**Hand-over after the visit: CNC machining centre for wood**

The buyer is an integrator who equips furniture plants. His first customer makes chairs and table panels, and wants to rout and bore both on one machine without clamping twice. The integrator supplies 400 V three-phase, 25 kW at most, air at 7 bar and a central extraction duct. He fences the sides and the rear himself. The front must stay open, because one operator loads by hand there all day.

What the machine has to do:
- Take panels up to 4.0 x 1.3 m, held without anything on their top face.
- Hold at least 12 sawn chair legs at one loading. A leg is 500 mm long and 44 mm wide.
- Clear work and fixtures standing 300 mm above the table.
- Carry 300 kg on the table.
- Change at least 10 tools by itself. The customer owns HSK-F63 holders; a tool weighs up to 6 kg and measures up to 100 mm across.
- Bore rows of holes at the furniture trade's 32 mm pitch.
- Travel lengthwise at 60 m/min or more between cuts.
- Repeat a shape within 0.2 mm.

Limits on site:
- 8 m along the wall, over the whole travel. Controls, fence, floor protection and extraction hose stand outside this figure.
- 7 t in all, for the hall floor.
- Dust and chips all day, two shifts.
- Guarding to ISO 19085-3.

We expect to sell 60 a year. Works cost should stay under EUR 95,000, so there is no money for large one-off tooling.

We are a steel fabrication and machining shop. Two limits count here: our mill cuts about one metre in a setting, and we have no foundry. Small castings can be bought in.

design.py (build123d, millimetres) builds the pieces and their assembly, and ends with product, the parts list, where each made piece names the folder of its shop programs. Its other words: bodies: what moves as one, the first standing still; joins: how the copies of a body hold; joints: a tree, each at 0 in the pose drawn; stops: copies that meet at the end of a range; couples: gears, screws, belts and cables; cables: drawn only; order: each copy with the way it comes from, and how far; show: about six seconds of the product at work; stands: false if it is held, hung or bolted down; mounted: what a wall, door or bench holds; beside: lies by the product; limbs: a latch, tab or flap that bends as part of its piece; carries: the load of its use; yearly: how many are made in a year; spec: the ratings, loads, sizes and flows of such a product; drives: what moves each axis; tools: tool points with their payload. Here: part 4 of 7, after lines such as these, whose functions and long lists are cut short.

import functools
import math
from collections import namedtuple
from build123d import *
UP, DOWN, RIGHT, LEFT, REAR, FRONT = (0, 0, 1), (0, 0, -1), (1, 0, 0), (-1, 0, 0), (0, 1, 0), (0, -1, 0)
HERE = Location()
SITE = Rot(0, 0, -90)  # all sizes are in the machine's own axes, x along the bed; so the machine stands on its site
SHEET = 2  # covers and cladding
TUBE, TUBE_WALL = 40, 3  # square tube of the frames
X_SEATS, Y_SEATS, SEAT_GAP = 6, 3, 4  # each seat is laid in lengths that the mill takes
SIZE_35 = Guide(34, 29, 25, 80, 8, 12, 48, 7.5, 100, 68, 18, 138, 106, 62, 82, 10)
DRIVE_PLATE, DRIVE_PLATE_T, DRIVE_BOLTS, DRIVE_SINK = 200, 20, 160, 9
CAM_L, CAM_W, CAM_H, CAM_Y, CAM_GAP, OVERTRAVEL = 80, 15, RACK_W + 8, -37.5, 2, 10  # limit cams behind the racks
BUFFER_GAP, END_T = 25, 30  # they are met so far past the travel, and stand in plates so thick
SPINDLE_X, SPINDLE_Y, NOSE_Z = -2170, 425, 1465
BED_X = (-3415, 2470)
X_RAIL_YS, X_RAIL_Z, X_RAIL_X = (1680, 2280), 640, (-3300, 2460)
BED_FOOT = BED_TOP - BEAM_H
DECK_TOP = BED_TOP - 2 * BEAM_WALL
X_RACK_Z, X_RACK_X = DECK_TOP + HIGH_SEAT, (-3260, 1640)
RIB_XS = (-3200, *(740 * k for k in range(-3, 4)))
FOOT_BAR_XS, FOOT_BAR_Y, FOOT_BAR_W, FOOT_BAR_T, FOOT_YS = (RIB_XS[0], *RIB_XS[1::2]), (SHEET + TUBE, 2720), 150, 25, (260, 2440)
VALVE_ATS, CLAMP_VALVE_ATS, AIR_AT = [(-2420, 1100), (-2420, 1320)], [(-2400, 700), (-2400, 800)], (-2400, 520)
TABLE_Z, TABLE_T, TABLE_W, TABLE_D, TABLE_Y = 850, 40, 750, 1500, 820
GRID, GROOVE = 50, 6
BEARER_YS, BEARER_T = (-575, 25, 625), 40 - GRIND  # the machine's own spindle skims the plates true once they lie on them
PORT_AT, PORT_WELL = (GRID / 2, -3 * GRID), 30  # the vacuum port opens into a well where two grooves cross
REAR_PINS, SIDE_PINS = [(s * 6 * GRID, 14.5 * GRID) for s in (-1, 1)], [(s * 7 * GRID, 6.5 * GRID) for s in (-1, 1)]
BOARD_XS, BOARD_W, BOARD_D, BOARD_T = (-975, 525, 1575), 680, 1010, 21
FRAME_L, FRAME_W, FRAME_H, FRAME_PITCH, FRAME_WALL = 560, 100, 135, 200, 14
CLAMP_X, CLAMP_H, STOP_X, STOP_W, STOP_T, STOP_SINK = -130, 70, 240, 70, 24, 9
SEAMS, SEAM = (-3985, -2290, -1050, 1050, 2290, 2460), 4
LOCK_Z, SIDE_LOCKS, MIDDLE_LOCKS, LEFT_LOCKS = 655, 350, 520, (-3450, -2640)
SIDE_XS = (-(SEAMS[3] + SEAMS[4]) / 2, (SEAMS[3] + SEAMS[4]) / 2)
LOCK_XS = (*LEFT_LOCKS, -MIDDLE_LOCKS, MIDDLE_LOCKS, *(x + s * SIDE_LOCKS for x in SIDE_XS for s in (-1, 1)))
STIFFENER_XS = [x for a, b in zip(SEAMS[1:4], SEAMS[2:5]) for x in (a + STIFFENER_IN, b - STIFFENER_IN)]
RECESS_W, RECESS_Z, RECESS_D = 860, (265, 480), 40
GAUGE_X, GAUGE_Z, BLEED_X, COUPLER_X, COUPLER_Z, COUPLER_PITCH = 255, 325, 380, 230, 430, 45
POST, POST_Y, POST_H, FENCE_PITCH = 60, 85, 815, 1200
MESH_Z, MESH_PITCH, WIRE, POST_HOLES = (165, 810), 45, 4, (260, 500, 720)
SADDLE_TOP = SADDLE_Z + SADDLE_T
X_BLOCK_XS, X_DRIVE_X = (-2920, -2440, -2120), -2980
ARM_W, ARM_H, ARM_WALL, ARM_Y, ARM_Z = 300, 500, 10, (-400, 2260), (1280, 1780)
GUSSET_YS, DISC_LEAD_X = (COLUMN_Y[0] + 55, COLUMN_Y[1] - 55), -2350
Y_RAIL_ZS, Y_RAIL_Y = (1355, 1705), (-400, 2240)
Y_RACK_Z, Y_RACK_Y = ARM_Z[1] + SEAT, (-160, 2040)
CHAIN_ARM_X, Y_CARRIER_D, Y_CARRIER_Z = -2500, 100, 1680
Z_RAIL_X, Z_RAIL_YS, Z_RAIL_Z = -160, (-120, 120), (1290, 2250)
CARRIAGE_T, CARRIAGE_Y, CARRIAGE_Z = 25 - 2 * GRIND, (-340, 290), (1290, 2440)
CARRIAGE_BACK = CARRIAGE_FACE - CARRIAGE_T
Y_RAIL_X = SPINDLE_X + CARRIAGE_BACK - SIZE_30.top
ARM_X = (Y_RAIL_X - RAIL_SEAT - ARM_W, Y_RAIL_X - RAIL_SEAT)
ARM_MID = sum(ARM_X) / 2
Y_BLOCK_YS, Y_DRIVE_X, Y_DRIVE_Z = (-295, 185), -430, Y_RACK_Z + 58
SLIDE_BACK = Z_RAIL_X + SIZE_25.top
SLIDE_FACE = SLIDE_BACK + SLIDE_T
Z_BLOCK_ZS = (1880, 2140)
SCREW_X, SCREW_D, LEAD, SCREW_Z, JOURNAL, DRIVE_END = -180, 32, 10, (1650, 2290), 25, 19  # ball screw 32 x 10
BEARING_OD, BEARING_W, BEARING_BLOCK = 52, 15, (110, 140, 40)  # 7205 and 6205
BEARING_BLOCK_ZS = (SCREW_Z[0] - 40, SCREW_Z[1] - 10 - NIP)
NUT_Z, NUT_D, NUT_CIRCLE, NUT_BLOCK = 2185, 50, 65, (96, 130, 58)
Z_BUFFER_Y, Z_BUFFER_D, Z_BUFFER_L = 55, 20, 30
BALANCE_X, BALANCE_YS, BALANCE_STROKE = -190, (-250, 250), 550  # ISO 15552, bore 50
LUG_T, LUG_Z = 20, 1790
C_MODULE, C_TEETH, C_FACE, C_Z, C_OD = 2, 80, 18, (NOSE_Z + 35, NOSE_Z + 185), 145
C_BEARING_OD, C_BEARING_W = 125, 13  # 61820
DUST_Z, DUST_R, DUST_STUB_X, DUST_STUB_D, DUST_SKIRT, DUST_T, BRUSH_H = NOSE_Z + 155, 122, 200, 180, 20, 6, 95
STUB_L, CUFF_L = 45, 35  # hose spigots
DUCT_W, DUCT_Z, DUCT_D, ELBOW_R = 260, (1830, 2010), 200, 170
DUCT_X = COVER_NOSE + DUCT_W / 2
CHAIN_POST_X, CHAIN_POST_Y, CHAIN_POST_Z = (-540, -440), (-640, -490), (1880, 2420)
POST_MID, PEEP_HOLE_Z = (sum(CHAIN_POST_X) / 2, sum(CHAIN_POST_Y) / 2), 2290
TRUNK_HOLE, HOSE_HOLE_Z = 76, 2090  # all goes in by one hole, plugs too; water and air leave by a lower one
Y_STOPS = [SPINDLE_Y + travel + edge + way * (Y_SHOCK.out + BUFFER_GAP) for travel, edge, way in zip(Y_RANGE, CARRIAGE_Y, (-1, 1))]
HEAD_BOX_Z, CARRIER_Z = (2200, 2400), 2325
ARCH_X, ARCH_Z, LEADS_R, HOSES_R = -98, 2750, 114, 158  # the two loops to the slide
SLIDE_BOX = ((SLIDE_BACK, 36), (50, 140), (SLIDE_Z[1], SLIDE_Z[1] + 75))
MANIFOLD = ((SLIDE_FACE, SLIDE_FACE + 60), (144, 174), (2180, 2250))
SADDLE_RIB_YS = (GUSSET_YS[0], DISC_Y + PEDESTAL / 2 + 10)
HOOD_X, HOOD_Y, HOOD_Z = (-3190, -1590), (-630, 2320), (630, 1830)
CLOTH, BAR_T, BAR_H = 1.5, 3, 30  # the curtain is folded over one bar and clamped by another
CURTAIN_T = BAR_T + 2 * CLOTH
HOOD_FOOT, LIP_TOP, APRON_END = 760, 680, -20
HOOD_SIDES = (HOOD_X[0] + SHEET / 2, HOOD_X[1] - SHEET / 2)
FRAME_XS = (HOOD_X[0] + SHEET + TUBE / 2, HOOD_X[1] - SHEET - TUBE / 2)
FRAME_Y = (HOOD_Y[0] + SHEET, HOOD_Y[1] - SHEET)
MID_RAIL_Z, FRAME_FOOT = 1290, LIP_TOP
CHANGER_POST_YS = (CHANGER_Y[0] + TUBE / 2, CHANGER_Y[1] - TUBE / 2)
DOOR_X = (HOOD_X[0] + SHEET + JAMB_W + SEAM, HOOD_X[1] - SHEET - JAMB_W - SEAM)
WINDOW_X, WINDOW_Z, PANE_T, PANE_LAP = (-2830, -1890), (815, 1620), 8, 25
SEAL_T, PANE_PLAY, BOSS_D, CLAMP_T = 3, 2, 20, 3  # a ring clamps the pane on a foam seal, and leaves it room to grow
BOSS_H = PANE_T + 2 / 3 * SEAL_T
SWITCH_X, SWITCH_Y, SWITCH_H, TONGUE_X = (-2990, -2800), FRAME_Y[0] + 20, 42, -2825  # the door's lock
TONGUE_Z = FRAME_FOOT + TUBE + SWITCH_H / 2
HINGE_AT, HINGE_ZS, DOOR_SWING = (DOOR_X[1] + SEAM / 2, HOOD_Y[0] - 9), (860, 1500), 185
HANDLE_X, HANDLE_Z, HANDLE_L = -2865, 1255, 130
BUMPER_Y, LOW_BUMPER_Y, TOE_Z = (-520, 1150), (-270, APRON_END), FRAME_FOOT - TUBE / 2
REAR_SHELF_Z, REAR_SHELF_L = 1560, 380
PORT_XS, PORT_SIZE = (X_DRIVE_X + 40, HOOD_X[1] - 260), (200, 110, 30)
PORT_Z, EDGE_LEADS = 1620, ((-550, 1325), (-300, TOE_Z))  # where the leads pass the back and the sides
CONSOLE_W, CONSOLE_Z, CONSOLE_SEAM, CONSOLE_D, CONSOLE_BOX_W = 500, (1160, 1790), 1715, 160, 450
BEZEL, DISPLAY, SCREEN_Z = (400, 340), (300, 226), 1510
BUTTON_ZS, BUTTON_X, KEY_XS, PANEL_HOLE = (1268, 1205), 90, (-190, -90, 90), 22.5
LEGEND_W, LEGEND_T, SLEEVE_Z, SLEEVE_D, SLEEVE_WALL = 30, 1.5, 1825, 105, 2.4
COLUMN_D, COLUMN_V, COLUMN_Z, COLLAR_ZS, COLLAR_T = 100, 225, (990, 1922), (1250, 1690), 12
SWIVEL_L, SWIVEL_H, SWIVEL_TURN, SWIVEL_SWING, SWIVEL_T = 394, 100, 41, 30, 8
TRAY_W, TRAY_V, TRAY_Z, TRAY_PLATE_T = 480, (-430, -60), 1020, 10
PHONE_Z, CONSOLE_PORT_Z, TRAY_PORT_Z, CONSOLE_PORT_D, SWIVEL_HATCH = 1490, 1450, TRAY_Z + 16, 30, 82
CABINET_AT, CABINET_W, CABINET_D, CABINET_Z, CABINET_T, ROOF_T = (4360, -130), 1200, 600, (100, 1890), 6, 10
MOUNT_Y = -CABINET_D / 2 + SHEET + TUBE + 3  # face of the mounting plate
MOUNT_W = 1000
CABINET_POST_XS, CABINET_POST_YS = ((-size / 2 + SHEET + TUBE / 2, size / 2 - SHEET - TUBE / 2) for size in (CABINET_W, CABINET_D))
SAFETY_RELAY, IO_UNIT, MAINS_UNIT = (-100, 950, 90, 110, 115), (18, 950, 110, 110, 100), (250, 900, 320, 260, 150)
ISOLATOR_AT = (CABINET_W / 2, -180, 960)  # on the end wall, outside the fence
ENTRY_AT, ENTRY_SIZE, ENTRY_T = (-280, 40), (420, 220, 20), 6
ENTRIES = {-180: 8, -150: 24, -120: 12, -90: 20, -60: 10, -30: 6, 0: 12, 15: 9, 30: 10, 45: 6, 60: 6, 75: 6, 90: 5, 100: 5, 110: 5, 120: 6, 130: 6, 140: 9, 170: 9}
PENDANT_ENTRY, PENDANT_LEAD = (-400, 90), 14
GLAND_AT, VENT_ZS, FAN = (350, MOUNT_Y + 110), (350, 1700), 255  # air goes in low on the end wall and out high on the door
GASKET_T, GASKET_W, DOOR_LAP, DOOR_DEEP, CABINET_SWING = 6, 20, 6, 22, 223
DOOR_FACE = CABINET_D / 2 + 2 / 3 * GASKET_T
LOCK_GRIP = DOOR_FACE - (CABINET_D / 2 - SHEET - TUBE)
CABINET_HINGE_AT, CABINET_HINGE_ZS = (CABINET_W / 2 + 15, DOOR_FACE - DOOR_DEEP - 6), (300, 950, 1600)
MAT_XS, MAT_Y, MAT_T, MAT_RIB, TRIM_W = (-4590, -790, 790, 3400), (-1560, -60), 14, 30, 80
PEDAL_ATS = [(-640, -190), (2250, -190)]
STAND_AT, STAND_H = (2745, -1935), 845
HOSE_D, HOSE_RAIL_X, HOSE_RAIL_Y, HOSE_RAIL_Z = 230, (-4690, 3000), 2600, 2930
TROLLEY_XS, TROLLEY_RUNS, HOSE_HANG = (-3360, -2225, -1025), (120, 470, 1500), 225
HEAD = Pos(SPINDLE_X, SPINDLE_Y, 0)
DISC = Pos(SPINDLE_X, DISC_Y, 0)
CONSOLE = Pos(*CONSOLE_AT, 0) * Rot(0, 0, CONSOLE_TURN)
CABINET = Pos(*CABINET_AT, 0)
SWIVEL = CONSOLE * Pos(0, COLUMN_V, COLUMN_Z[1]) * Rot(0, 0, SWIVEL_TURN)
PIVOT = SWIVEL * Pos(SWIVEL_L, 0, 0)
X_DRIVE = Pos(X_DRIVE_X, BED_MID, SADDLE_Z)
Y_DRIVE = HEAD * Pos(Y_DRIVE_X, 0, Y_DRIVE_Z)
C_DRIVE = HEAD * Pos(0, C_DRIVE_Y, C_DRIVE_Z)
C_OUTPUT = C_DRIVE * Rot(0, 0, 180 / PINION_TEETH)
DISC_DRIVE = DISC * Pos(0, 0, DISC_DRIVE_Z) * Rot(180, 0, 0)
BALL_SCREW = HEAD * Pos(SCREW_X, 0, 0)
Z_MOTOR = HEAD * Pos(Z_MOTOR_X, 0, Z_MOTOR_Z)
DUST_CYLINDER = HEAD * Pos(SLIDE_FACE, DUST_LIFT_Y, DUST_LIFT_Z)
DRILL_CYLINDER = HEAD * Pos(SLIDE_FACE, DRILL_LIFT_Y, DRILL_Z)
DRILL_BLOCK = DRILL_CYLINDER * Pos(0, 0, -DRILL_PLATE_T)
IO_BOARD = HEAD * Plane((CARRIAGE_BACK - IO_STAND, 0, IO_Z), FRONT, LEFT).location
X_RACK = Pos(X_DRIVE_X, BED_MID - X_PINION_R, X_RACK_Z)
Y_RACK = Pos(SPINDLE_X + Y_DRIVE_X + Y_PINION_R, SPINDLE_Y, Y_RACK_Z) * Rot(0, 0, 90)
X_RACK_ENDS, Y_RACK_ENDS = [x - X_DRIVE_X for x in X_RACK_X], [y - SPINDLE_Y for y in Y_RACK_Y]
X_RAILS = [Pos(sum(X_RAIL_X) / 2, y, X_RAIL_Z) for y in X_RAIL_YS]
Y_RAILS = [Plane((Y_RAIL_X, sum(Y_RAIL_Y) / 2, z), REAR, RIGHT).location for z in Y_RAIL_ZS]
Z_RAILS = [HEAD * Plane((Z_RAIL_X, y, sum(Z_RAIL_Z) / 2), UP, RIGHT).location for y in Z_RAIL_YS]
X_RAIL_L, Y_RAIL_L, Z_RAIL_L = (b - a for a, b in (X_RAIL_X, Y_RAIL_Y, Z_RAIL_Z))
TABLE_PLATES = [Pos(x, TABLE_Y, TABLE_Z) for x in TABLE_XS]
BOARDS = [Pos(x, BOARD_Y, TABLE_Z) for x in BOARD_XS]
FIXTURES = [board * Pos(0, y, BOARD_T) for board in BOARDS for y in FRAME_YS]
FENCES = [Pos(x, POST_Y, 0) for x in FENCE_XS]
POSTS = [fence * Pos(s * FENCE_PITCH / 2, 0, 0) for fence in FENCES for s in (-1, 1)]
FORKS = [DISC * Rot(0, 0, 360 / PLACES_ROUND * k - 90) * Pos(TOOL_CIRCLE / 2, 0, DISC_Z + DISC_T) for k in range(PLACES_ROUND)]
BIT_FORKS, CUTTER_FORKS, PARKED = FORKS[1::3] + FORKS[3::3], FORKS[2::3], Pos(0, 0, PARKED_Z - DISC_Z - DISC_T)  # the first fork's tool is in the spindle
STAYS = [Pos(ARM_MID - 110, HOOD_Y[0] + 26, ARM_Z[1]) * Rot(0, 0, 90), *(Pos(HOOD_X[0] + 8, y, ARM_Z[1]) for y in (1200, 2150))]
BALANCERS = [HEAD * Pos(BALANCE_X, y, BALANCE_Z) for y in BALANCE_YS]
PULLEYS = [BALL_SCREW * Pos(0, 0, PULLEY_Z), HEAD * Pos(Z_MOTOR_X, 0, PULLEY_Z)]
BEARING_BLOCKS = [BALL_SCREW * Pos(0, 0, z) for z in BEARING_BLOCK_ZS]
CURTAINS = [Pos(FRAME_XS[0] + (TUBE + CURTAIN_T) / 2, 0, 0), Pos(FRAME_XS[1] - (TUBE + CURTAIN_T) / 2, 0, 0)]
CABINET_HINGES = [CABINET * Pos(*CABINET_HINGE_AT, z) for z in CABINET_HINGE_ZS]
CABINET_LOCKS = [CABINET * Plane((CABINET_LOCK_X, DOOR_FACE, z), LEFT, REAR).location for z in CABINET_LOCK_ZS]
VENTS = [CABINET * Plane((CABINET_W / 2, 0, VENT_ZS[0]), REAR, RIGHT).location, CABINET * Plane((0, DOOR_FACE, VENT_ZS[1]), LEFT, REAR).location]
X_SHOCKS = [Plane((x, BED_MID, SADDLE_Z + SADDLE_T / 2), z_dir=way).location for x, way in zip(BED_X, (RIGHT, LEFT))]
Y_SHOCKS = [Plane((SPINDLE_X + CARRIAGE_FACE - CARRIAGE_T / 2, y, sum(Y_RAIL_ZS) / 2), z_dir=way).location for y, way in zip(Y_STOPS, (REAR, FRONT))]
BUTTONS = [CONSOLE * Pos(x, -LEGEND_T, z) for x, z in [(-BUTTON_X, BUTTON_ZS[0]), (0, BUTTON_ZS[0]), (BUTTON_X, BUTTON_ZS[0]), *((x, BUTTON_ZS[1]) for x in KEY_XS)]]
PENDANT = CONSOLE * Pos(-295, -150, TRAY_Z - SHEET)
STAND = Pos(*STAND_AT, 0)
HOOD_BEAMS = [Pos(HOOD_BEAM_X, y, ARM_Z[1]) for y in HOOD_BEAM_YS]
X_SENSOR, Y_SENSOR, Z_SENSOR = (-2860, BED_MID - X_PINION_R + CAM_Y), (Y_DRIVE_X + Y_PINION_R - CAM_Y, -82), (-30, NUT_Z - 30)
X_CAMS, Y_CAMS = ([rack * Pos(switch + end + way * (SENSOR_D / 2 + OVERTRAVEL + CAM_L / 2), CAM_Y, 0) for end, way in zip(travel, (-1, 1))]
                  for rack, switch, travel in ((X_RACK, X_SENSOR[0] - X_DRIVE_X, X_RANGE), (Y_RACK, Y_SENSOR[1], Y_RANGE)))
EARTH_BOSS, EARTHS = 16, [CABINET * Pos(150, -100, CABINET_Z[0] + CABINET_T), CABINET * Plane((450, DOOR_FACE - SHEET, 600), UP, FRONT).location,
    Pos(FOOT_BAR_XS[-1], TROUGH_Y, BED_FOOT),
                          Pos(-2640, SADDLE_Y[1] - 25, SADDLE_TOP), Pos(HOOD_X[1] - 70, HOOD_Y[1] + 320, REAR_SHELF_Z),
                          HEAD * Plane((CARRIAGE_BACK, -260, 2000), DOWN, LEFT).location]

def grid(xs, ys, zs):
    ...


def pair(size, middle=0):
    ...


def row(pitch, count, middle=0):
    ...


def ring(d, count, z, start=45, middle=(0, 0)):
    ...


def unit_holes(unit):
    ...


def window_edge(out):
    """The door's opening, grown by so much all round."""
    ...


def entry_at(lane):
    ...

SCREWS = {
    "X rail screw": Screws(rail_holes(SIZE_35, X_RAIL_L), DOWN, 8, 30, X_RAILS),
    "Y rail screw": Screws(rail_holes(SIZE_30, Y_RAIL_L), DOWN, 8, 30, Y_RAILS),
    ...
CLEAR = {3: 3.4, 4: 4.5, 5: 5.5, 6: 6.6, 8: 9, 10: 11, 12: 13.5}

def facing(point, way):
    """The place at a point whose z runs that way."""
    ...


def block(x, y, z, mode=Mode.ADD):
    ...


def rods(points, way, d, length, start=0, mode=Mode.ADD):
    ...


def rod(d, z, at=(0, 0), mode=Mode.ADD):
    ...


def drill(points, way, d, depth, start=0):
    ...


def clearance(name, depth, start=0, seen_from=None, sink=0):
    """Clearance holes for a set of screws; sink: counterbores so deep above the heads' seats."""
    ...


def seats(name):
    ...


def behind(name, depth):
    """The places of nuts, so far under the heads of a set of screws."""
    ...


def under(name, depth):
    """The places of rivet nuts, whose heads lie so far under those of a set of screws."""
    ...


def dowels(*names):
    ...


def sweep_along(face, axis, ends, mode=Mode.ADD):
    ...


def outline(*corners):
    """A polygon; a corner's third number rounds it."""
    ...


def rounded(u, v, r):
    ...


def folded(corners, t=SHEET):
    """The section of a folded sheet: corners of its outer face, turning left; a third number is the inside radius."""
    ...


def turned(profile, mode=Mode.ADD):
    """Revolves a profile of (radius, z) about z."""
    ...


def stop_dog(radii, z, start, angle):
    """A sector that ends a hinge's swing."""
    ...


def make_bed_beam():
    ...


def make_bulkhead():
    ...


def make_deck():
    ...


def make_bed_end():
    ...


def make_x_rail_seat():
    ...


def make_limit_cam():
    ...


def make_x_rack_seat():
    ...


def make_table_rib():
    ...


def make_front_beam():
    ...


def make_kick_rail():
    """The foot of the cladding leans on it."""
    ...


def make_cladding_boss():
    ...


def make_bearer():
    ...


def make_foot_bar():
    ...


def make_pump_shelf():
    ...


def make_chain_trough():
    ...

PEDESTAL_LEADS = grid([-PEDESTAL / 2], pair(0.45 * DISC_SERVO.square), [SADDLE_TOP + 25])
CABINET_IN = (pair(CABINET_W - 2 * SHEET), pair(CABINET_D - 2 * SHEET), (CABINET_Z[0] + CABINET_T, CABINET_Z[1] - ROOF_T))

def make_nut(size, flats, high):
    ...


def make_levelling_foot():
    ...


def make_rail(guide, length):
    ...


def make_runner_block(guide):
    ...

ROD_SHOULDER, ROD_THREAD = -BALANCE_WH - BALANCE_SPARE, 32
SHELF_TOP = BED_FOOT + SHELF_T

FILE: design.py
def make_door_switch():
    """A spring drives its bolt through the actuator's eye, and a solenoid draws it; the bolt isn't drawn"""
    with BuildPart() as switch:
        block(SWITCH_X, (SWITCH_Y, SWITCH_Y + 40), pair(SWITCH_H, TONGUE_Z))
        block(pair(22, TONGUE_X), (SWITCH_Y, SWITCH_Y + 32), pair(7, TONGUE_Z), Mode.SUBTRACT)
        clearance("Door switch screw", SWITCH_H)
    return switch.part


def make_door_actuator():
    y = FRAME_Y[0] + BOSS_H
    with BuildPart() as actuator:
        sweep_along(rounded(pair(52, TONGUE_X), pair(18, TONGUE_Z), 4), "y", (y, y + CLAMP_T))
        sweep_along(outline((TONGUE_X - 8, y), (TONGUE_X + 8, y), (TONGUE_X + 8, SWITCH_Y + 28, 5), (TONGUE_X - 8, SWITCH_Y + 28, 5)), "z", pair(3, TONGUE_Z))
        rod(8, pair(3, TONGUE_Z), (TONGUE_X, SWITCH_Y + 18), Mode.SUBTRACT)
        clearance("Actuator screw", CLAMP_T)
    return actuator.part


def make_window_seal():
    """Drawn at its free thickness; the pane squeezes it by a third."""
    y = (FRAME_Y[0], FRAME_Y[0] + SEAL_T)
    with BuildPart() as seal:
        sweep_along(rounded(*window_edge(PANE_LAP - 5), 15), "y", y)
        sweep_along(rounded(*window_edge(5), 5), "y", y, Mode.SUBTRACT)
    return seal.part


def make_terminal_box():
    with BuildPart() as box:
        sweep_along(rounded(pair(120, HOOD_X[1] - 70), pair(200, HOOD_Y[1] + 120), 8), "z", (REAR_SHELF_Z, REAR_SHELF_Z + 120))
        drill(SCREWS["Terminal box screw"].points, UP, 6, 12, 3)
    return box.part


def make_head_box():
    y = CHAIN_POST_Y[1]
    with BuildPart() as box:
        sweep_along(rounded(CHAIN_POST_X, HEAD_BOX_Z, 8), "y", (y, y + 100))
        block(pair(40, sum(CHAIN_POST_X) / 2), (y, y + 4), (HEAD_BOX_Z[0] - 55, HEAD_BOX_Z[0]))
        clearance("Head box screw", 4)
    return box.part


def make_slide_box():
    x, y, z = SLIDE_BOX
    with BuildPart() as box:
        sweep_along(rounded(x, y, 6), "z", z)
        rod(50, (z[1], z[1] + 25), (ARCH_X, LEADS_R))  # gland
        block((SLIDE_FACE, SLIDE_FACE + 4), (y[0] + 12, MANIFOLD[1][0]), (z[0] - 55, z[0]))
        block(*MANIFOLD)  # fittings for the hoses
        clearance("Slide box screw", 4)
    return box.part


# ================================================================ bought: controls
def make_screen():
    with BuildPart() as screen:
        sweep_along(rounded(pair(BEZEL[0]), pair(BEZEL[1], SCREEN_Z), 3), "y", (-8, 0))
        sweep_along(rounded(pair(BEZEL[0] - 42), pair(BEZEL[1] - 42, SCREEN_Z), 4), "y", (0, 70))
        block(pair(DISPLAY[0] + 3), (-8, -3), pair(DISPLAY[1] + 3, SCREEN_Z), Mode.SUBTRACT)
        drill(SCREWS["Screen screw"].points, FRONT, 4, 7, SHEET)
    return screen.part


def make_display():
    with BuildPart() as glass:
        block(pair(DISPLAY[0]), (-6, -3), pair(DISPLAY[1], SCREEN_Z))
    return glass.part


def make_panel_device(head):
    """A 22 mm operator; z points out of the panel."""
    with BuildPart() as device:
        turned([(0, -45), (10, -45), (10, -14), (11, -14), (11, 0), (14.5, 0), *head])
        if head is KEY_HEAD:
            block(pair(3), pair(18), (12, 30))
        if head is ISOLATOR_HEAD:
            block(pair(12), pair(60), (16, 36))
    return device.part


BUTTON_HEAD = [(14.5, 9), (12, 11), (0, 11)]
MUSHROOM_HEAD = [(14.5, 16), (20, 16), (20, 28, 5), (0, 33)]
KEY_HEAD = [(14.5, 10), (11, 13), (0, 13)]
ISOLATOR_HEAD = [(33, 0), (33, 4), (26, 6), (26, 18), (0, 18)]


def make_legend_plate():
    with BuildPart() as plate:
        sweep_along(rounded(pair(LEGEND_W), (-17, 43), 2), "y", (0, LEGEND_T))
        drill([(0, 0, 0)], REAR, PANEL_HOLE, LEGEND_T)
    return plate.part


def make_phone_cradle():
    x = CONSOLE_BOX_W / 2
    with BuildPart() as cradle:
        sweep_along(rounded((30, 110), pair(210, PHONE_Z), 14), "x", (x, x + 48))
        drill(SCREWS["Phone screw"].points, RIGHT, 4, 10, SHEET)
    return cradle.part


def make_handset():
    x, z = CONSOLE_BOX_W / 2 + 48, PHONE_Z
    with BuildPart() as handset:
        sweep_along(outline((x, z - 108), (x + 26, z - 108, 12), (x + 52, z + 20, 240), (x + 44, z + 112, 20), (x, z + 112), (x, z + 50), (x + 18, z + 35, 8),
            (x + 14, z - 45, 8), (x, z - 60)), "y", (42, 98))
        sweep_along(rounded((x + 21, x + 39), (z - 30, z + 55), 8), "y", (42, 44), Mode.SUBTRACT)  # key field
        rods(grid([x + 30], [44], row(15, 5, z + 12.5)), FRONT, 9, 2)
    return handset.part


def make_keyboard():
    keys = [(x, y) for y in row(19, 4, 2) for x in row(19, 15, -72)] + [(x, 62) for x in row(19, 18, -43)] + [(x, y) for y in row(19, 5, -7.5)
        for x in row(19, 4, 178)]
    keys += [(x, y) for y in (30.5, 11.5, -45.5) for x in row(19, 3, 104)] + [(x, -45.5) for x in (-205, -186, -167, 4, 23, 42, 61)]
    with BuildPart() as keyboard:
        sweep_along(rounded(pair(450), pair(165), 6), "z", (0, 18))
        with Locations(*[(x, y, 22) for x, y in keys]):
            Box(15, 15, 8)
        block((-153, -10), pair(15, -45.5), (18, 26))
    return keyboard.part


def make_mouse():
    with BuildPart() as mouse:
        sweep_along(rounded(pair(62), pair(112), 30), "z", (0, 36))
        fillet(mouse.faces().sort_by(Axis.Z)[-1].edges(), 26)
        block(pair(62), pair(1, 12), (22, 36), Mode.SUBTRACT)  # gaps round the buttons
        block(pair(1), (12, 56), (22, 36), Mode.SUBTRACT)
        rods([(-3, 28, 28)], RIGHT, 22, 6)  # wheel
    return mouse.part


def make_mouse_pad():
    with BuildPart() as pad:
        sweep_along(rounded(pair(225), pair(255), 10), "z", (0, 3))
    return pad.part


def make_pendant():
    with BuildPart() as case:
        sweep_along(rounded(pair(100), (0, 160), 8), "y", pair(75))
        sweep_along(rounded(pair(86), (8, 152), 4), "y", (-37.5, -27.5), Mode.SUBTRACT)
    return case.part


PENDANT_KEYS = grid(row(25, 3), [-31.5], row(22, 3, 48))  # the first is the green start key


def make_pendant_face():
    with BuildPart() as face:
        sweep_along(rounded(pair(86), (8, 152), 4), "y", (-31.5, -27.5))
        for x, y, z in PENDANT_KEYS[1:]:
            sweep_along(rounded(pair(19, x), pair(16, z), 2), "y", (y - 3, y))
    return face.part


def make_pendant_key():
    with BuildPart() as key:
        sweep_along(rounded(pair(19), pair(16), 2), "y", (-3, 0))
    return key.part


def make_mushroom():
    with BuildPart() as knob:
        turned([(0, 0), (14.5, 0), *MUSHROOM_HEAD])
    return knob.part


def make_push_cap():
    with BuildPart() as knob:
        turned([(0, 0), (14.5, 0), *BUTTON_HEAD])
    return knob.part


def make_station(z):
    with BuildPart() as half:
        sweep_along(rounded(pair(72), pair(190), 8), "z", (STAND_H + z[0], STAND_H + z[1]))
        if z[0] < 10:
            drill(SCREWS["Station screw"].points, UP, 5, 14, 4)
        else:
            fillet(half.faces().sort_by(Axis.Z)[-1].edges(), 5)
    return half.part


SWIVEL_BASE = CABINET_Z[1] - COLUMN_Z[1]


def make_swivel_half(fixed):
    with BuildPart() as half:
        if fixed:
            rod(96, (SWIVEL_BASE, -20))
            rod(50, (-20, -6))
            rod(56, (-6, -2))
            stop_dog((40, 46), (-20, -16), 0, 180 - SWIVEL_SWING)
            rod(36, (SWIVEL_BASE, 0), mode=Mode.SUBTRACT)
            drill(SCREWS["Swivel screw"].points, UP, 8, 12, ROOF_T)
        else:
            rod(92, (-16, 0))
            stop_dog((40, 46), (-20, -16), 180, 180 - SWIVEL_SWING)
            rod(50.06, (-16, 0), mode=Mode.SUBTRACT)
            rod(56.06, (-6, 0), mode=Mode.SUBTRACT)
            drill(ring(66, 4, 0), DOWN, 8, 14)
    return half.part


def make_cabinet_unit(unit):
    x, z, wide, high, deep = unit
    with BuildPart() as case:
        block(pair(wide, x), (MOUNT_Y, MOUNT_Y + deep), pair(high, z))
        block(pair(40, x), (MOUNT_Y, MOUNT_Y + 3), pair(high + 44, z))
        drill(unit_holes(unit), FRONT, CLEAR[6], 3)
        if unit is MAINS_UNIT:  # the isolator's shaft, out to its handle on the end wall
            block((x, ISOLATOR_AT[0] - 45), pair(6, ISOLATOR_AT[1]), pair(6, ISOLATOR_AT[2]))
        for u in row(100, wide // 100 - 1, x):  # lines between its modules
            block(pair(3, u), (MOUNT_Y + deep - 4, MOUNT_Y + deep), pair(high, z), Mode.SUBTRACT)
    return case.part


def filter_frame(deep):
    """It lies behind a vent's slots; its mat isn't drawn"""
    sweep_along(rounded(pair(FAN), pair(FAN), 8), "z", (-SHEET - deep, -SHEET))
    block(pair(FAN - 50), pair(FAN - 50), (-SHEET - 25, -SHEET), Mode.SUBTRACT)
    drill(SCREWS["Fan screw"].points, DOWN, 4, 10, SHEET)


def make_cabinet_fan():
    with BuildPart() as fan:
        filter_frame(95)
        drill([(0, 0, -SHEET)], DOWN, FAN - 55, 95)
        rod(70, (-90, -40))  # motor, on its struts
        block(pair(FAN - 10), pair(12), (-90, -80))
    return fan.part


def make_outlet_filter():
    with BuildPart() as outlet:
        filter_frame(25)
        with GridLocations(50, 0, 3, 1):
            with Locations((0, 0, -SHEET - 23.5)):
                Box(3, FAN - 40, 3)
    return outlet.part


def make_entry_plate():
    """Each lead is sealed and gripped in a split insert of its own size."""
    z = (CABINET_IN[2][0], CABINET_IN[2][0] + ENTRY_T)
    with BuildPart() as plate:
        sweep_along(rounded(pair(ENTRY_SIZE[0] + 30, ENTRY_AT[0]), pair(ENTRY_SIZE[1] + 46, ENTRY_AT[1]), 10), "z", z)
        for at, d in [*((entry_at(lane), d) for lane, d in ENTRIES.items()), (PENDANT_ENTRY, PENDANT_LEAD)]:
            rod(d + 0.5, z, at, Mode.SUBTRACT)
        clearance("Entry screw", ENTRY_T)
    return plate.part


def make_door_gasket():
    """Drawn at its free thickness; the shut door squeezes it by a third."""
    x, y, z = pair(CABINET_W - 20), (DOOR_FACE - SHEET - GASKET_T, DOOR_FACE - SHEET), (CABINET_IN[2][0] + 8, CABINET_IN[2][1] - 8)
    with BuildPart() as gasket:
        block(x, y, z)
        block((x[0] + GASKET_W, x[1] - GASKET_W), y, (z[0] + GASKET_W, z[1] - GASKET_W), Mode.SUBTRACT)
    return gasket.part


def make_cabinet_hinge(fixed):
    wall, edge = CABINET_W / 2 - CABINET_HINGE_AT[0], CABINET_W / 2 + DOOR_LAP - CABINET_HINGE_AT[0]
    with BuildPart() as half:
        if fixed:
            rod(20, (0, 46))
            rod(10, (46, 76))
            rod(12, (76, 80))  # its head keeps the door on
            block((wall, 0), (-10, 2), (0, 44))
            block((wall, wall + 4), (-30, 2), (0, 44))
        else:
            rod(20, (46, 90))
            block((edge, edge + 6), (0, 24), (48, 90))
            rod(10.1, (46, 82), mode=Mode.SUBTRACT)
            rod(12.2, (75.8, 82), mode=Mode.SUBTRACT)
    return half.part


def make_lock_half(fixed):
    """A quarter-turn lock for a square key; z points out of the door. Its cam rides up on the post, and draws the door in."""
    with BuildPart() as half:
        if fixed:
            turned([(7.03, 0.1 - LOCK_GRIP), (11, 0.1 - LOCK_GRIP), (11, -6), (15, -6), (15, -SHEET), (11, -SHEET), (11, 8), (9.03, 8), (9.03, -8), (7.03, -8)])
            stop_dog((7.03, 10), (-8, -2), 0, 135)
        else:
            sweep_along(rounded((-10, 45), pair(20), 9), "z", (-LOCK_GRIP - 4, -LOCK_GRIP))
            chamfer(half.edges().filter_by(Axis.X).group_by(Axis.Z)[-1], 2)
            turned([(0, -LOCK_GRIP), (7, -LOCK_GRIP), (7, -2), (9, -2), (9, 1), (0, 1)])
            stop_dog((6, 9), (-8, -2), 135, 135)
            block(pair(8), pair(8), (1, 8))
    return half.part


# ================================================================ bought: on the floor and overhead
def make_mat(k):
    (y0, y1), ribs = MAT_Y, row(MAT_RIB, int((MAT_Y[1] - MAT_Y[0]) // MAT_RIB), sum(MAT_Y) / 2)
    top = [p for y in ribs[::-1] for p in ((y + 10, MAT_T - 3), (y + 7, MAT_T), (y - 7, MAT_T), (y - 10, MAT_T - 3))]
    with BuildPart() as mat:
        sweep_along(outline((y0, 0), (y1, 0), (y1, MAT_T - 3), *top, (y0, MAT_T - 3)), "x", (MAT_XS[k] + 6, MAT_XS[k + 1] - 6))
    return mat.part


def make_mat_ramp():
    y = MAT_Y[0]
    with BuildPart() as ramp:
        sweep_along(outline((y - TRIM_W, 0), (y, 0), (y, MAT_T), (y - 25, MAT_T), (y - TRIM_W, 2)), "x", (MAT_XS[0], MAT_XS[-1]))
    return ramp.part


def make_mat_joint():
    with BuildPart() as strip:
        block(pair(12), MAT_Y, (0, MAT_T))
    return strip.part


def make_pedal_guard():
    with BuildPart() as guard:
        sweep_along(outline((-78, 0), (78, 0), (70, 125, 28), (-70, 125, 28)), "y", pair(240))
        sweep_along(outline((-81, 0), (81, 0), (73, 128, 30), (-73, 128, 30)), "y", (-120, -112))  # rim
        for x in pair(56):  # ribs
            block(pair(6, x), (-55, 110), (120, 129))
        rods([(0, 120, 16)], REAR, 20, 14)  # gland
        sweep_along(outline((-70, 6), (70, 6), (63, 118, 22), (-63, 118, 22)), "y", (-120, 112), Mode.SUBTRACT)
        sweep_along(outline((-121, 130), (-121, 95), (-52, 130)), "x", pair(170), Mode.SUBTRACT)
    return guard.part


def make_pedal_tread():
    with BuildPart() as tread:
        sweep_along(outline((-105, 6), (105, 6), (105, 55), (40, 55, 10), (-105, 28, 6)), "x", pair(84))
    return tread.part


def make_hose_rail():
    with BuildPart() as rail:
        sweep_along(folded([(8, 0), (30, 0), (30, 60), (-30, 60), (-30, 0), (-8, 0)], 3), "x", HOSE_RAIL_X)
    return rail.part


def make_trolley():
    with BuildPart() as trolley:
        rods(grid(pair(70), [-22], [23]), REAR, 40, 44)  # wheels
        block(pair(110), pair(15.5), (-40, 30))  # guide in the track's slot
        rod(8, (HOSE_D / 2 + 6 - HOSE_HANG, -40))
        with Locations(Location((0, 0, -HOSE_HANG), (0, 90, 0))):
            Torus(HOSE_D / 2 + 6, 5)  # sling
    return trolley.part


# ================================================================ where each copy stands
PLACES = {
    "Bed beam": [Pos(0, y, BED_FOOT) for y in X_RAIL_YS],
    "Bulkhead": [Pos(x, 0, 0) for x in RIB_XS],

    "Deck": [Pos(x, 0, DECK_TOP) for x in (BED_X[0], sum(BED_X) / 2)],
    "Bed end": [Pos(x, 0, 0) for x in (BED_X[0] - END_T, BED_X[1])],
    "X rail seat": [rail * Pos(x, 0, 0) for rail in X_RAILS for x in row(X_RAIL_L / X_SEATS, X_SEATS)],
    "X rack seat": [X_RACK * Pos(sum(X_RACK_ENDS) / 2, 0, 0)],
    "Limit cam": X_CAMS + Y_CAMS,
    "Table rib": [Pos(x, 0, 0) for x in RIB_XS],
    "Front beam": [HERE],
    "Kick rail": [HERE],
    "Cladding boss": [Pos(x, 0, LOCK_Z) for x in LOCK_XS],
    "Bearer": [Pos(0, TABLE_Y + y, TABLE_Z - TABLE_T) for y in BEARER_YS],
    "Foot bar": [Pos(x, 0, BED_FOOT) for x in FOOT_BAR_XS],
    "Pump shelf": [HERE],
    "Chain trough": [HERE],
    "Levelling foot": [Pos(x, y, 0) for x in FOOT_BAR_XS for y in FOOT_YS],
    "Foot nut": [Pos(x, y, BED_FOOT) for x in FOOT_BAR_XS for y in FOOT_YS],
    "X rail": X_RAILS,
    "X block": [Pos(x, y, X_RAIL_Z) for y in X_RAIL_YS for x in X_BLOCK_XS],
    "Y rail": Y_RAILS,
    "Y block": [Plane((Y_RAIL_X, SPINDLE_Y + y, z), REAR, RIGHT).location for z in Y_RAIL_ZS for y in Y_BLOCK_YS],
    "Z rail": Z_RAILS,
    "Z block": [HEAD * Plane((Z_RAIL_X, y, z), UP, RIGHT).location for y in Z_RAIL_YS for z in Z_BLOCK_ZS],
    "X rack": [X_RACK],
    "X pinion": [X_DRIVE],
    "Y rack": [Y_RACK],
    "Y pinion": [Y_DRIVE],
    "X motor": [X_DRIVE],
    "X rotor": [X_DRIVE],
    "X gearbox": [X_DRIVE],
    "X output shaft": [X_DRIVE],
    "Y motor": [Y_DRIVE],
    "Y rotor": [Y_DRIVE],
    "Y gearbox": [Y_DRIVE],
    "Y output shaft": [Y_DRIVE],
    "Disc motor": [DISC_DRIVE],
    "Disc rotor": [DISC_DRIVE],
    "Disc gearbox": [DISC_DRIVE],
    "Disc output shaft": [DISC_DRIVE],
    "C motor": [C_DRIVE],
    "C rotor": [C_DRIVE],
    "C gearbox": [C_DRIVE],
    "C output shaft": [C_OUTPUT],
    "X buffer": X_SHOCKS,
    "X buffer nut": [place * facing((0, 0, -END_T), DOWN) for place in X_SHOCKS],
    "Table plate": TABLE_PLATES,
    "Hose nipple": [plate * Pos(*PORT_AT, -TABLE_T) for plate in TABLE_PLATES],
    "Port plug": [plate * Pos(*PORT_AT, -GROOVE) for plate in TABLE_PLATES[1:]],
    "Sealing cord": TABLE_PLATES[:1],
    "Stop pin": [TABLE_PLATES[k] * Pos(*p, 0) for k in (0, -1) for p in (*REAR_PINS, SIDE_PINS[k])],
    "Vacuum pump": [HERE],
    "Cooler": [HERE],
    "Vacuum valve": [Pos(x, y, SHELF_TOP) for x, y in VALVE_ATS],
    "Clamp valve": [Pos(x, y, SHELF_TOP) for x, y in CLAMP_VALVE_ATS],
    "Air unit": [Pos(*AIR_AT, SHELF_TOP)],
    "Fixture board": BOARDS,
    "Fixture frame": FIXTURES,
    "Chair leg": [f * Pos(0, 0, FRAME_H) for f in FIXTURES[5:]],
    "Stop bar": [board * Pos(STOP_X, 0, BOARD_T + FRAME_H) for board in BOARDS[1:]],
    "Stop pad": [f * Pos(STOP_X, 0, FRAME_H) for f in FIXTURES[:5]],
    "Clamp bridge": [f * Pos(CLAMP_X, 0, FRAME_H) for f in FIXTURES],
    "Clamp cylinder": [f * Pos(CLAMP_X, 0, FRAME_H) for f in FIXTURES],
    "Middle cladding": [HERE],
    "Side cladding": [Pos(x, 0, 0) for x in SIDE_XS],
    "Stiffener": [Pos(x, 0, 0) for x in STIFFENER_XS],
    "Left cladding": [HERE],
    "End cover": [HERE],
    "End cheek": [HERE],
    "Recess": [HERE],
    "Gauge": [Plane((x, RECESS_D, GAUGE_Z), RIGHT, FRONT).location for x in pair(2 * GAUGE_X)],
    "Gauge dial": [Plane((x, RECESS_D, GAUGE_Z), RIGHT, FRONT).location for x in pair(2 * GAUGE_X)],
    "Gauge nut": [facing((x, RECESS_D + SHEET, GAUGE_Z), REAR) for x in pair(2 * GAUGE_X)],
    "Coupler strip": [Pos(x, 0, COUPLER_Z) for x in pair(2 * COUPLER_X)],
    "Bleed valve": [Plane((x, RECESS_D, GAUGE_Z), RIGHT, FRONT).location for x in pair(2 * BLEED_X)],
    "Bleed nut": [facing((x, RECESS_D + SHEET, GAUGE_Z), REAR) for x in pair(2 * BLEED_X)],
    "Post": POSTS,
    "Post nut": under("Left mesh screw", TUBE_WALL) + under("Right mesh screw", TUBE_WALL) + under("End cover screw", SHEET),
    "Post foot": POSTS,
    "Post cap": POSTS,
    "Mesh rail": [f * Pos(0, 0, z) for f in FENCES for z in (MESH_Z[0] + TUBE / 2, MESH_Z[1] - TUBE / 2)],
    "Mesh stile": [f * Rot(0, 0, turn) * Pos((POST + TUBE - FENCE_PITCH) / 2, 0, 0) for f in FENCES for turn in (0, 180)],
    "Wire mesh": FENCES,
    "Plinth": [CABINET * Pos(0, y, 0) for y in pair(CABINET_D - 120)],
    "Cabinet floor": [CABINET],
    "Entry plate": [CABINET],
    "Cabinet roof": [CABINET],
    "Cabinet post": [CABINET * Pos(*p) for p in grid(CABINET_POST_XS, CABINET_POST_YS, [0]) + grid(pair(MOUNT_W - 100), CABINET_POST_YS[:1], [0])],
    "Cabinet rail": [CABINET * Pos(0, 0, z) for z in (CABINET_IN[2][0], CABINET_IN[2][1] - TUBE)],
    "Cabinet nut": under("Mounting plate screw", 3),
    "Plate nut": under("Unit screw", 3),
    "Cabinet front": [CABINET],
    "Cabinet side": [CABINET * Pos((SHEET - CABINET_W) / 2, 0, 0)],
    "Cabinet end": [CABINET],
    "Cabinet door": [CABINET],
    "Door gasket": [CABINET],
    "Cabinet hinge pin": CABINET_HINGES,
    "Cabinet hinge eye": CABINET_HINGES,
    "Lock housing": CABINET_LOCKS,
    "Lock nut": CABINET_LOCKS,
    "Lock cam": CABINET_LOCKS,
    "Isolator handle": [CABINET * facing(ISOLATOR_AT, RIGHT)],
    "Isolator nut": [CABINET * Pos(-SHEET, 0, 0) * facing(ISOLATOR_AT, LEFT)],
    "Mounting plate": [CABINET],
    "Amplifiers": [CABINET],
    "Inverter": [CABINET],
    "Power supply": [CABINET],
    "Safety relay": [CABINET],
    "IO unit": [CABINET],
    "Mains unit": [CABINET],
    "Roof grommet": [PIVOT * facing((0, 0, SWIVEL_BASE - ROOF_T), DOWN)],
    "Mains gland": [CABINET * Pos(*GLAND_AT, CABINET_IN[2][0])],
    "Gland nut": [CABINET * Pos(*GLAND_AT, CABINET_Z[0] - 7)],
    "Earth boss": EARTHS,
    "Earth lug": [boss * Pos(0, 0, EARTH_BOSS) for boss in EARTHS],
    "Cabinet fan": VENTS[:1],
    "Outlet filter": VENTS[1:],
    "Swivel base": [PIVOT],
    "Swivel head": [PIVOT],
    "Left mat": [HERE],
    "Middle mat": [HERE],
    "Right mat": [HERE],
    "Mat ramp": [HERE],
    "Mat joint": [Pos(x, 0, 0) for x in MAT_XS],
    "Pedal guard": [Pos(x, y, MAT_T) for x, y in PEDAL_ATS],
    "Pedal tread": [Pos(x, y, MAT_T) for x, y in PEDAL_ATS],
    "Stand base": [STAND],
    "Stand tube": [STAND],
    "Stand top": [STAND],
    "Station base": [STAND],
    "Station lid": [STAND],
    "Station stop": [STAND * Pos(0, 60, STAND_H + 58)],
    "Station start": [STAND * Pos(0, 15, STAND_H + 58)],
    "Station reset": [STAND * Pos(0, -28, STAND_H + 58)],
    "Hose rail": [Pos(0, HOSE_RAIL_Y, HOSE_RAIL_Z)],
    "Trolley": [Pos(x, HOSE_RAIL_Y, HOSE_RAIL_Z) for x in TROLLEY_XS],
    "Console column": [CONSOLE * Pos(0, COLUMN_V, 0)],
    "Column sleeve": [CONSOLE * Pos(0, COLUMN_V, 0)],
    "Console collar": [CONSOLE * Pos(0, COLUMN_V, z) for z in COLLAR_ZS],
    "Tray plate": [CONSOLE],
    "Keyboard tray": [CONSOLE],
    "Swivel floor": [SWIVEL],
    "Swivel wall": [SWIVEL, SWIVEL * Pos(SWIVEL_L, 0, 0) * Rot(0, 0, 180)],
    "Swivel lid": [SWIVEL],
    "Hatch plug": [SWIVEL * Pos(x, 0, SWIVEL_H) for x in (0, SWIVEL_L)],
    "Console box": [CONSOLE],
    "Console nut": behind("Console front screw", 2 * SHEET) + behind("Console cap screw", 2 * SHEET),
    "Column cap": [CONSOLE * Pos(0, COLUMN_V, 0)],
    "Console grommet": [CONSOLE * facing((0, CONSOLE_D - SHEET, CONSOLE_PORT_Z), FRONT)],
    "Column grommet": [CONSOLE * facing((0, COLUMN_V - COLUMN_D / 2, z), FRONT) for z in (TRAY_PORT_Z, CONSOLE_PORT_Z)],
    "Console front": [CONSOLE],
    "Console cap": [CONSOLE],
    "Screen": [CONSOLE],
    "Display": [CONSOLE],
    "White button": [BUTTONS[0] * Rot(90, 0, 0)],
    "Stop button": [BUTTONS[1] * Rot(90, 0, 0)],
    "Yellow button": [BUTTONS[2] * Rot(90, 0, 0)],
    "Key switch": [place * Rot(90, 0, 0) for place in BUTTONS[3:]],
    "Button nut": [place * facing((0, LEGEND_T + SHEET, 0), REAR) for place in BUTTONS],
    "Legend plate": BUTTONS,
    "Phone cradle": [CONSOLE],
    "Handset": [CONSOLE],
    "Keyboard": [CONSOLE * Pos(0, -270, TRAY_Z)],
    "Mouse pad": [CONSOLE * Pos(360, -245, TRAY_Z - SHEET)],
    "Mouse": [CONSOLE * Pos(335, -230, TRAY_Z - SHEET + 3)],
    "Pendant": [PENDANT],
    "Pendant face": [PENDANT],
    "Pendant stop": [PENDANT * facing((0, -31.5, 108), FRONT)],
    "Pendant start": [PENDANT * Pos(*PENDANT_KEYS[0])],
    "Saddle": [HERE],
    "Saddle dowel": dowels("X blocks"),
    "Saddle rib": [Pos(0, y, SADDLE_TOP) for y in SADDLE_RIB_YS],
    "Carrier tray": [HERE],
    "Column": [HERE],
    "Head plate": [HERE],
    "Front gusset": [Pos(x, 0, 0) for x in pair(200, ARM_MID)],
    "Side gusset": [Pos(ARM_X[0], y, SADDLE_TOP) for y in GUSSET_YS],
    "Arm": [HERE],
    "Arm cap": [Pos(0, y, 0) for y in (ARM_Y[0] - 8, ARM_Y[1])],
    "Y rail seat": [rail * Pos(x, 0, 0) for rail in Y_RAILS for x in row(Y_RAIL_L / Y_SEATS, Y_SEATS)],
    "Y rack seat": [Y_RACK * Pos(sum(Y_RACK_ENDS) / 2, 0, 0)],
    "Y stop": [Pos(0, y, sum(Y_RAIL_ZS) / 2) for y in (Y_STOPS[0] - END_T, Y_STOPS[1])],
    "Chain arm": [Pos(CHAIN_ARM_X, 0, SADDLE_TOP)],
    "Pedestal": [DISC],
    "Pedestal cap": [DISC],
    "Y buffer": Y_SHOCKS,
    "Y buffer nut": [place * facing((0, 0, -END_T), DOWN) for place in Y_SHOCKS],
    "X drive housing": [X_DRIVE],
    "Disc drive plate": [DISC_DRIVE],
    "X switch": [Pos(*X_SENSOR, X_RACK_Z + CAM_H + CAM_GAP)],
    "X switch nut": [Pos(*X_SENSOR, SADDLE_TOP)],
    "Lubricator": [HERE],
    "Hood post": [Pos(x, 0, 0) for x in FRAME_XS],
    "Hood rear post": [Pos(x, 0, 0) for x in FRAME_XS],
    "Hood top rail": [Pos(x, 0, 0) for x in FRAME_XS],
    "Hood mid rail": [Pos(x, 0, 0) for x in FRAME_XS],
    "Toe rail": [Pos(x, 0, 0) for x in FRAME_XS],
    "Changer post": [Pos(*p) for p in grid(FRAME_XS, CHANGER_POST_YS, [0])],
    "Rail nut": [nut for side in ("Left", "Right") for nut in under(f"{side} curtain screw", BAR_T + CURTAIN_T) + under(f"{side} bumper screw", 6 + SHEET)],
    "Hood cross tube": [Pos(0, y, z) for y, z in ((FRAME_Y[0] + TUBE / 2, ARM_Z[1] - TUBE), (FRAME_Y[1] - TUBE / 2, ARM_Z[1] - TUBE),
        (FRAME_Y[1] - TUBE / 2, HOOD_FOOT))],
    "Hood sill": [HERE],
    "Sill nut": under("Door switch screw", SWITCH_H),
    "Hinge post": [HERE],
    "Hood beam": HOOD_BEAMS,
    "Port strip": [Plane((x, HOOD_Y[1], PORT_Z), RIGHT, REAR).location for x in PORT_XS],
    "Hood stay": STAYS,
    "Hood front side": [Pos(x, 0, 0) for x in HOOD_SIDES],
    "Hood rear side": [Pos(x, 0, 0) for x in HOOD_SIDES],
    "Changer panel": [Pos(x, 0, 0) for x in HOOD_SIDES],
    "Changer nut": under("Left changer screw", SHEET) + under("Right changer screw", SHEET),
    "Hood back": [HERE],
    "Magazine cover": [HERE],
    "Magazine cover nut": under("Magazine cover screw", SHEET),
    "Door jamb": [Pos(x, 0, 0) for x in (HOOD_X[0] + SHEET, DOOR_X[1] + SEAM)],
    "Rear shelf": [HERE],
    "Terminal box": [HERE],
    "Curtain": CURTAINS,
    "Curtain bar": [curtain * Pos(s * x, 0, 0) for curtain, s in zip(CURTAINS, (1, -1)) for x in (0, (CURTAIN_T + BAR_T) / 2)],
    "Bumper": [Pos(x, sum(BUMPER_Y) / 2, MID_RAIL_Z) * Rot(0, 0, a) for x, a in zip(HOOD_X, (180, 0))],
    "Toe bumper": [Pos(x, sum(LOW_BUMPER_Y) / 2, TOE_Z) * Rot(0, 0, a) for x, a in zip(HOOD_X, (180, 0))],
    "Toe nut": under("Left toe screw", 6 + SHEET) + under("Right toe screw", 6 + SHEET),
    "Edge grommet": [facing((x, y, z), way) for x, way in zip(HOOD_X, (LEFT, RIGHT)) for y, z in EDGE_LEADS],
    "Toe grommet": [facing((x + s * TUBE / 2, *EDGE_LEADS[1]), (s, 0, 0)) for x, s in zip(FRAME_XS, (1, -1))],
    "Pedestal grommet": [DISC * facing(p, LEFT) for p in PEDESTAL_LEADS],
    "Hinge pin half": [Pos(*HINGE_AT, z) for z in HINGE_ZS],
    "Hinge eye half": [Pos(*HINGE_AT, z) for z in HINGE_ZS],
    "Door switch": [HERE],
    "Door": [HERE],
    "Door boss": under("Window screw", CLAMP_T + BOSS_H) + under("Actuator screw", CLAMP_T + BOSS_H),
    "Door actuator": [HERE],
    "Window": [HERE],
    "Window seal": [HERE],
    "Window clamp": [HERE],
    "Handle": [Pos(HANDLE_X, HOOD_Y[0], HANDLE_Z)],
    "Disc hub": [DISC],
    "Tool disc": [DISC],
    "Tool fork": BIT_FORKS + CUTTER_FORKS + FORKS[:1],
    "Tool holder": [fork * PARKED for fork in BIT_FORKS],
    "Router bit": [fork * PARKED for fork in BIT_FORKS],
    "Cutter holder": [fork * PARKED for fork in CUTTER_FORKS],
    "Profile cutter": [fork * PARKED for fork in CUTTER_FORKS],
    "Carriage": [HEAD],
    "Carriage dowel": dowels("Y blocks", "bearing blocks"),
    "Riser": Z_RAILS,
    "Balance bracket": BALANCERS,
    "Chain stub": [HEAD],
    "Chain post": [HEAD],
    "Head box nut": under("Head box screw", 4),
    "Post grommet": [HEAD * facing((POST_MID[0], CHAIN_POST_Y[0], CARRIER_Z), FRONT)],
    "Hose grommet": [HEAD * facing((POST_MID[0], CHAIN_POST_Y[1], HOSE_HOLE_Z), REAR)],
    "Upright nut": under("Valve column screw", CARRIAGE_T) + under("Cable duct screw", CARRIAGE_T),
    "Head box": [HEAD],
    "Valve column": [HEAD],
    "Cable duct": [HEAD],
    "Guide strip": [HEAD],
    "Y drive plate": [Y_DRIVE],
    "Y switch": [HEAD * Pos(*Y_SENSOR, Y_RACK_Z + CAM_H + CAM_GAP)],
    "Switch nut": [HEAD * Pos(*Y_SENSOR, Y_DRIVE_Z), HEAD * facing((CARRIAGE_BACK, *Z_SENSOR), LEFT)],
    "Z switch": [HEAD * facing((SLIDE_BACK - NUT_BLOCK[0] - CAM_GAP, *Z_SENSOR), LEFT)],
    "Bearing block": BEARING_BLOCKS,
    "Bearing cap": BEARING_BLOCKS[1:],
    "Z buffer": [BALL_SCREW * facing((0, Z_BUFFER_Y, z), way) for z, way in ((SCREW_Z[0], UP), (BEARING_BLOCK_ZS[1], DOWN))],
    "Thrust bearing inner": [BALL_SCREW * Pos(0, 0, SCREW_Z[1] + k * BEARING_W) for k in (0, 1)],
    "Thrust bearing outer": [BALL_SCREW * Pos(0, 0, SCREW_Z[1] + k * BEARING_W) for k in (0, 1)],
    "End bearing inner": [BALL_SCREW * Pos(0, 0, SCREW_Z[0] - BEARING_W)],
    "End bearing outer": [BALL_SCREW * Pos(0, 0, SCREW_Z[0] - BEARING_W)],
    "C bearing inner": [HEAD * Pos(0, 0, z) for z in (C_Z[0], C_Z[1] - C_BEARING_W)],
    "C bearing outer": [HEAD * Pos(0, 0, z) for z in (C_Z[0], C_Z[1] - C_BEARING_W)],
    "Ball screw": [BALL_SCREW],
    "Ball nut": [BALL_SCREW],
    "Screw lock nut": [BALL_SCREW * Pos(0, 0, SCREW_Z[1] + 2 * BEARING_W)],
    "Screw pulley": PULLEYS[:1],
    "Motor pulley": PULLEYS[1:],
    "Belt": PULLEYS[:1],
    "Z motor plate": [Z_MOTOR],
    "Z motor nut": behind("Z motor screw", 12 + DRIVE_PLATE_T),
    "Z motor": [Z_MOTOR],
    "Z rotor": [Z_MOTOR],
    "Balance barrel": BALANCERS,
    "Balance rod": BALANCERS,
    "Rod nut": [place * Pos(0, 0, ROD_SHOULDER - LUG_T - 8) for place in BALANCERS],
    "Head cover": [HEAD],
    "Cover lid": [HEAD],
    "Duct box": [HEAD * Pos(DUCT_X, 0, DUCT_Z[1]) * Rot(90, 0, 0)],
    "Duct stub": [HEAD * Pos(DUCT_X, 0, DUCT_Z[1] - SHEET - STUB_L)],
    "Stub cuff": [HEAD * Pos(*p) for p in ((DUCT_X, 0, DUCT_Z[1] - SHEET - STUB_L), (DUST_STUB_X, 0, DUST_Z + DUST_T + STUB_L - CUFF_L))],
    "Elbow cuff": [HEAD * Plane((DUCT_X + ELBOW_R + STUB_L - CUFF_L, 0, DUCT_Z[1] + 3 + ELBOW_R), REAR, RIGHT).location],
    "Elbow": [HEAD * Pos(DUCT_X, 0, DUCT_Z[1])],
    "Elbow nut": behind("Elbow screw", 3 + SHEET),
    "Valve island": [HEAD],
    "IO board": [IO_BOARD],
    "Board spacer": [IO_BOARD * Pos(x, y, 0) for x, y, _ in SCREWS["Board spacer screw"].points],
    "Board cover": [HEAD],
    "Z slide": [HEAD],
    "Slide dowel": dowels("Z blocks", "nut block", "spindle"),
    "Slide box": [HEAD],
    "Balance lug": [HEAD * Pos(BALANCE_X, y, LUG_Z) for y in BALANCE_YS],
    "Nut block": [BALL_SCREW],
    "Spindle": [HEAD],
    "Spindle shaft": [HEAD],
    "Spindle holder": [HEAD * Pos(0, 0, NOSE_Z)],
    "Spindle bit": [HEAD * Pos(0, 0, NOSE_Z)],
    "Nose nut": [HEAD * Pos(0, 0, C_Z[0] - 15)],
    "C ring": [HEAD],
    "C spacer": [HEAD],
    "C pinion": [C_OUTPUT],
    "C drive plate": [C_DRIVE],
    "Dust lift": [DUST_CYLINDER],
    "Dust yoke": [DUST_CYLINDER],
    "Drill lift": [DRILL_CYLINDER],
    "Drill yoke": [DRILL_CYLINDER],
    "Drill plate": [DRILL_CYLINDER],
    "Dust lid": [HEAD],
    "Dust bracket": [HEAD],
    "Dust skirt": [HEAD, HEAD * Pos(DUST_STUB_X, 0, 0) * Rot(0, 0, 180)],
    "Dust stub": [HEAD * Pos(DUST_STUB_X, 0, DUST_Z + DUST_T)],
    "Brush": [HEAD],
    "Drill block": [DRILL_BLOCK],
    "Drill spindle": [DRILL_BLOCK],
} | {name: seats(name) for name in SCREWS}
# standard parts that have several uses; their copies are numbered through in this order
USES = {
    "Panel screw": ("Stiffener screw", "Left changer screw", "Right changer screw", "Magazine cover screw", "Window screw", "Actuator screw", "Entry screw"),
    "Drill block screw": ("Drill block screw", "Drill plate screw"),
    "Dowel pin": ("Saddle dowel", "Carriage dowel", "Slide dowel"),
    "Buffer nut": ("X buffer nut", "Y buffer nut"),
    "Rail nut": ("Rail nut", "Changer nut", "Magazine cover nut"),
    "Isolator nut": ("Isolator nut", "Lock nut"),
    "Edge grommet": ("Edge grommet", "Toe grommet"),
    "Post grommet": ("Post grommet", "Hose grommet"),
}
PIECE_OF = {use: piece for piece, uses in USES.items() for use in uses}


def placed(name, piece):
    return [SITE * place * piece for use in USES.get(name, [name]) for place in PLACES[use]]


if __name__ == "__main__":
    assembly = Compound(children=[
        *placed("Bed beam", make_bed_beam()),  # Bed beam
        *placed("Bulkhead", make_bulkhead()),  # Bulkhead
        *placed("Deck", make_deck()),  # Deck
        *placed("Bed end", make_bed_end()),  # Bed end
        *placed("X rail seat", make_x_rail_seat()),  # X rail seat
        *placed("X rack seat", make_x_rack_seat()),  # X rack seat
        *placed("Limit cam", make_limit_cam()),  # Limit cam
        *placed("Table rib", make_table_rib()),  # Table rib
        *placed("Front beam", make_front_beam()),  # Front beam
        *placed("Kick rail", make_kick_rail()),  # Kick rail
        *placed("Cladding boss", make_cladding_boss()),  # Cladding boss
        *placed("Bearer", make_bearer()),  # Bearer
        *placed("Foot bar", make_foot_bar()),  # Foot bar
        *placed("Pump shelf", make_pump_shelf()),  # Pump shelf
        *placed("Chain trough", make_chain_trough()),  # Chain trough
        *placed("Levelling foot", make_levelling_foot()),  # Levelling foot
        *placed("Foot nut", make_nut(24, 36, 21.5)),  # Foot nut
        *placed("X rail", make_rail(SIZE_35, X_RAIL_L)),  # X rail
        *placed("X block", make_runner_block(SIZE_35)),  # X block
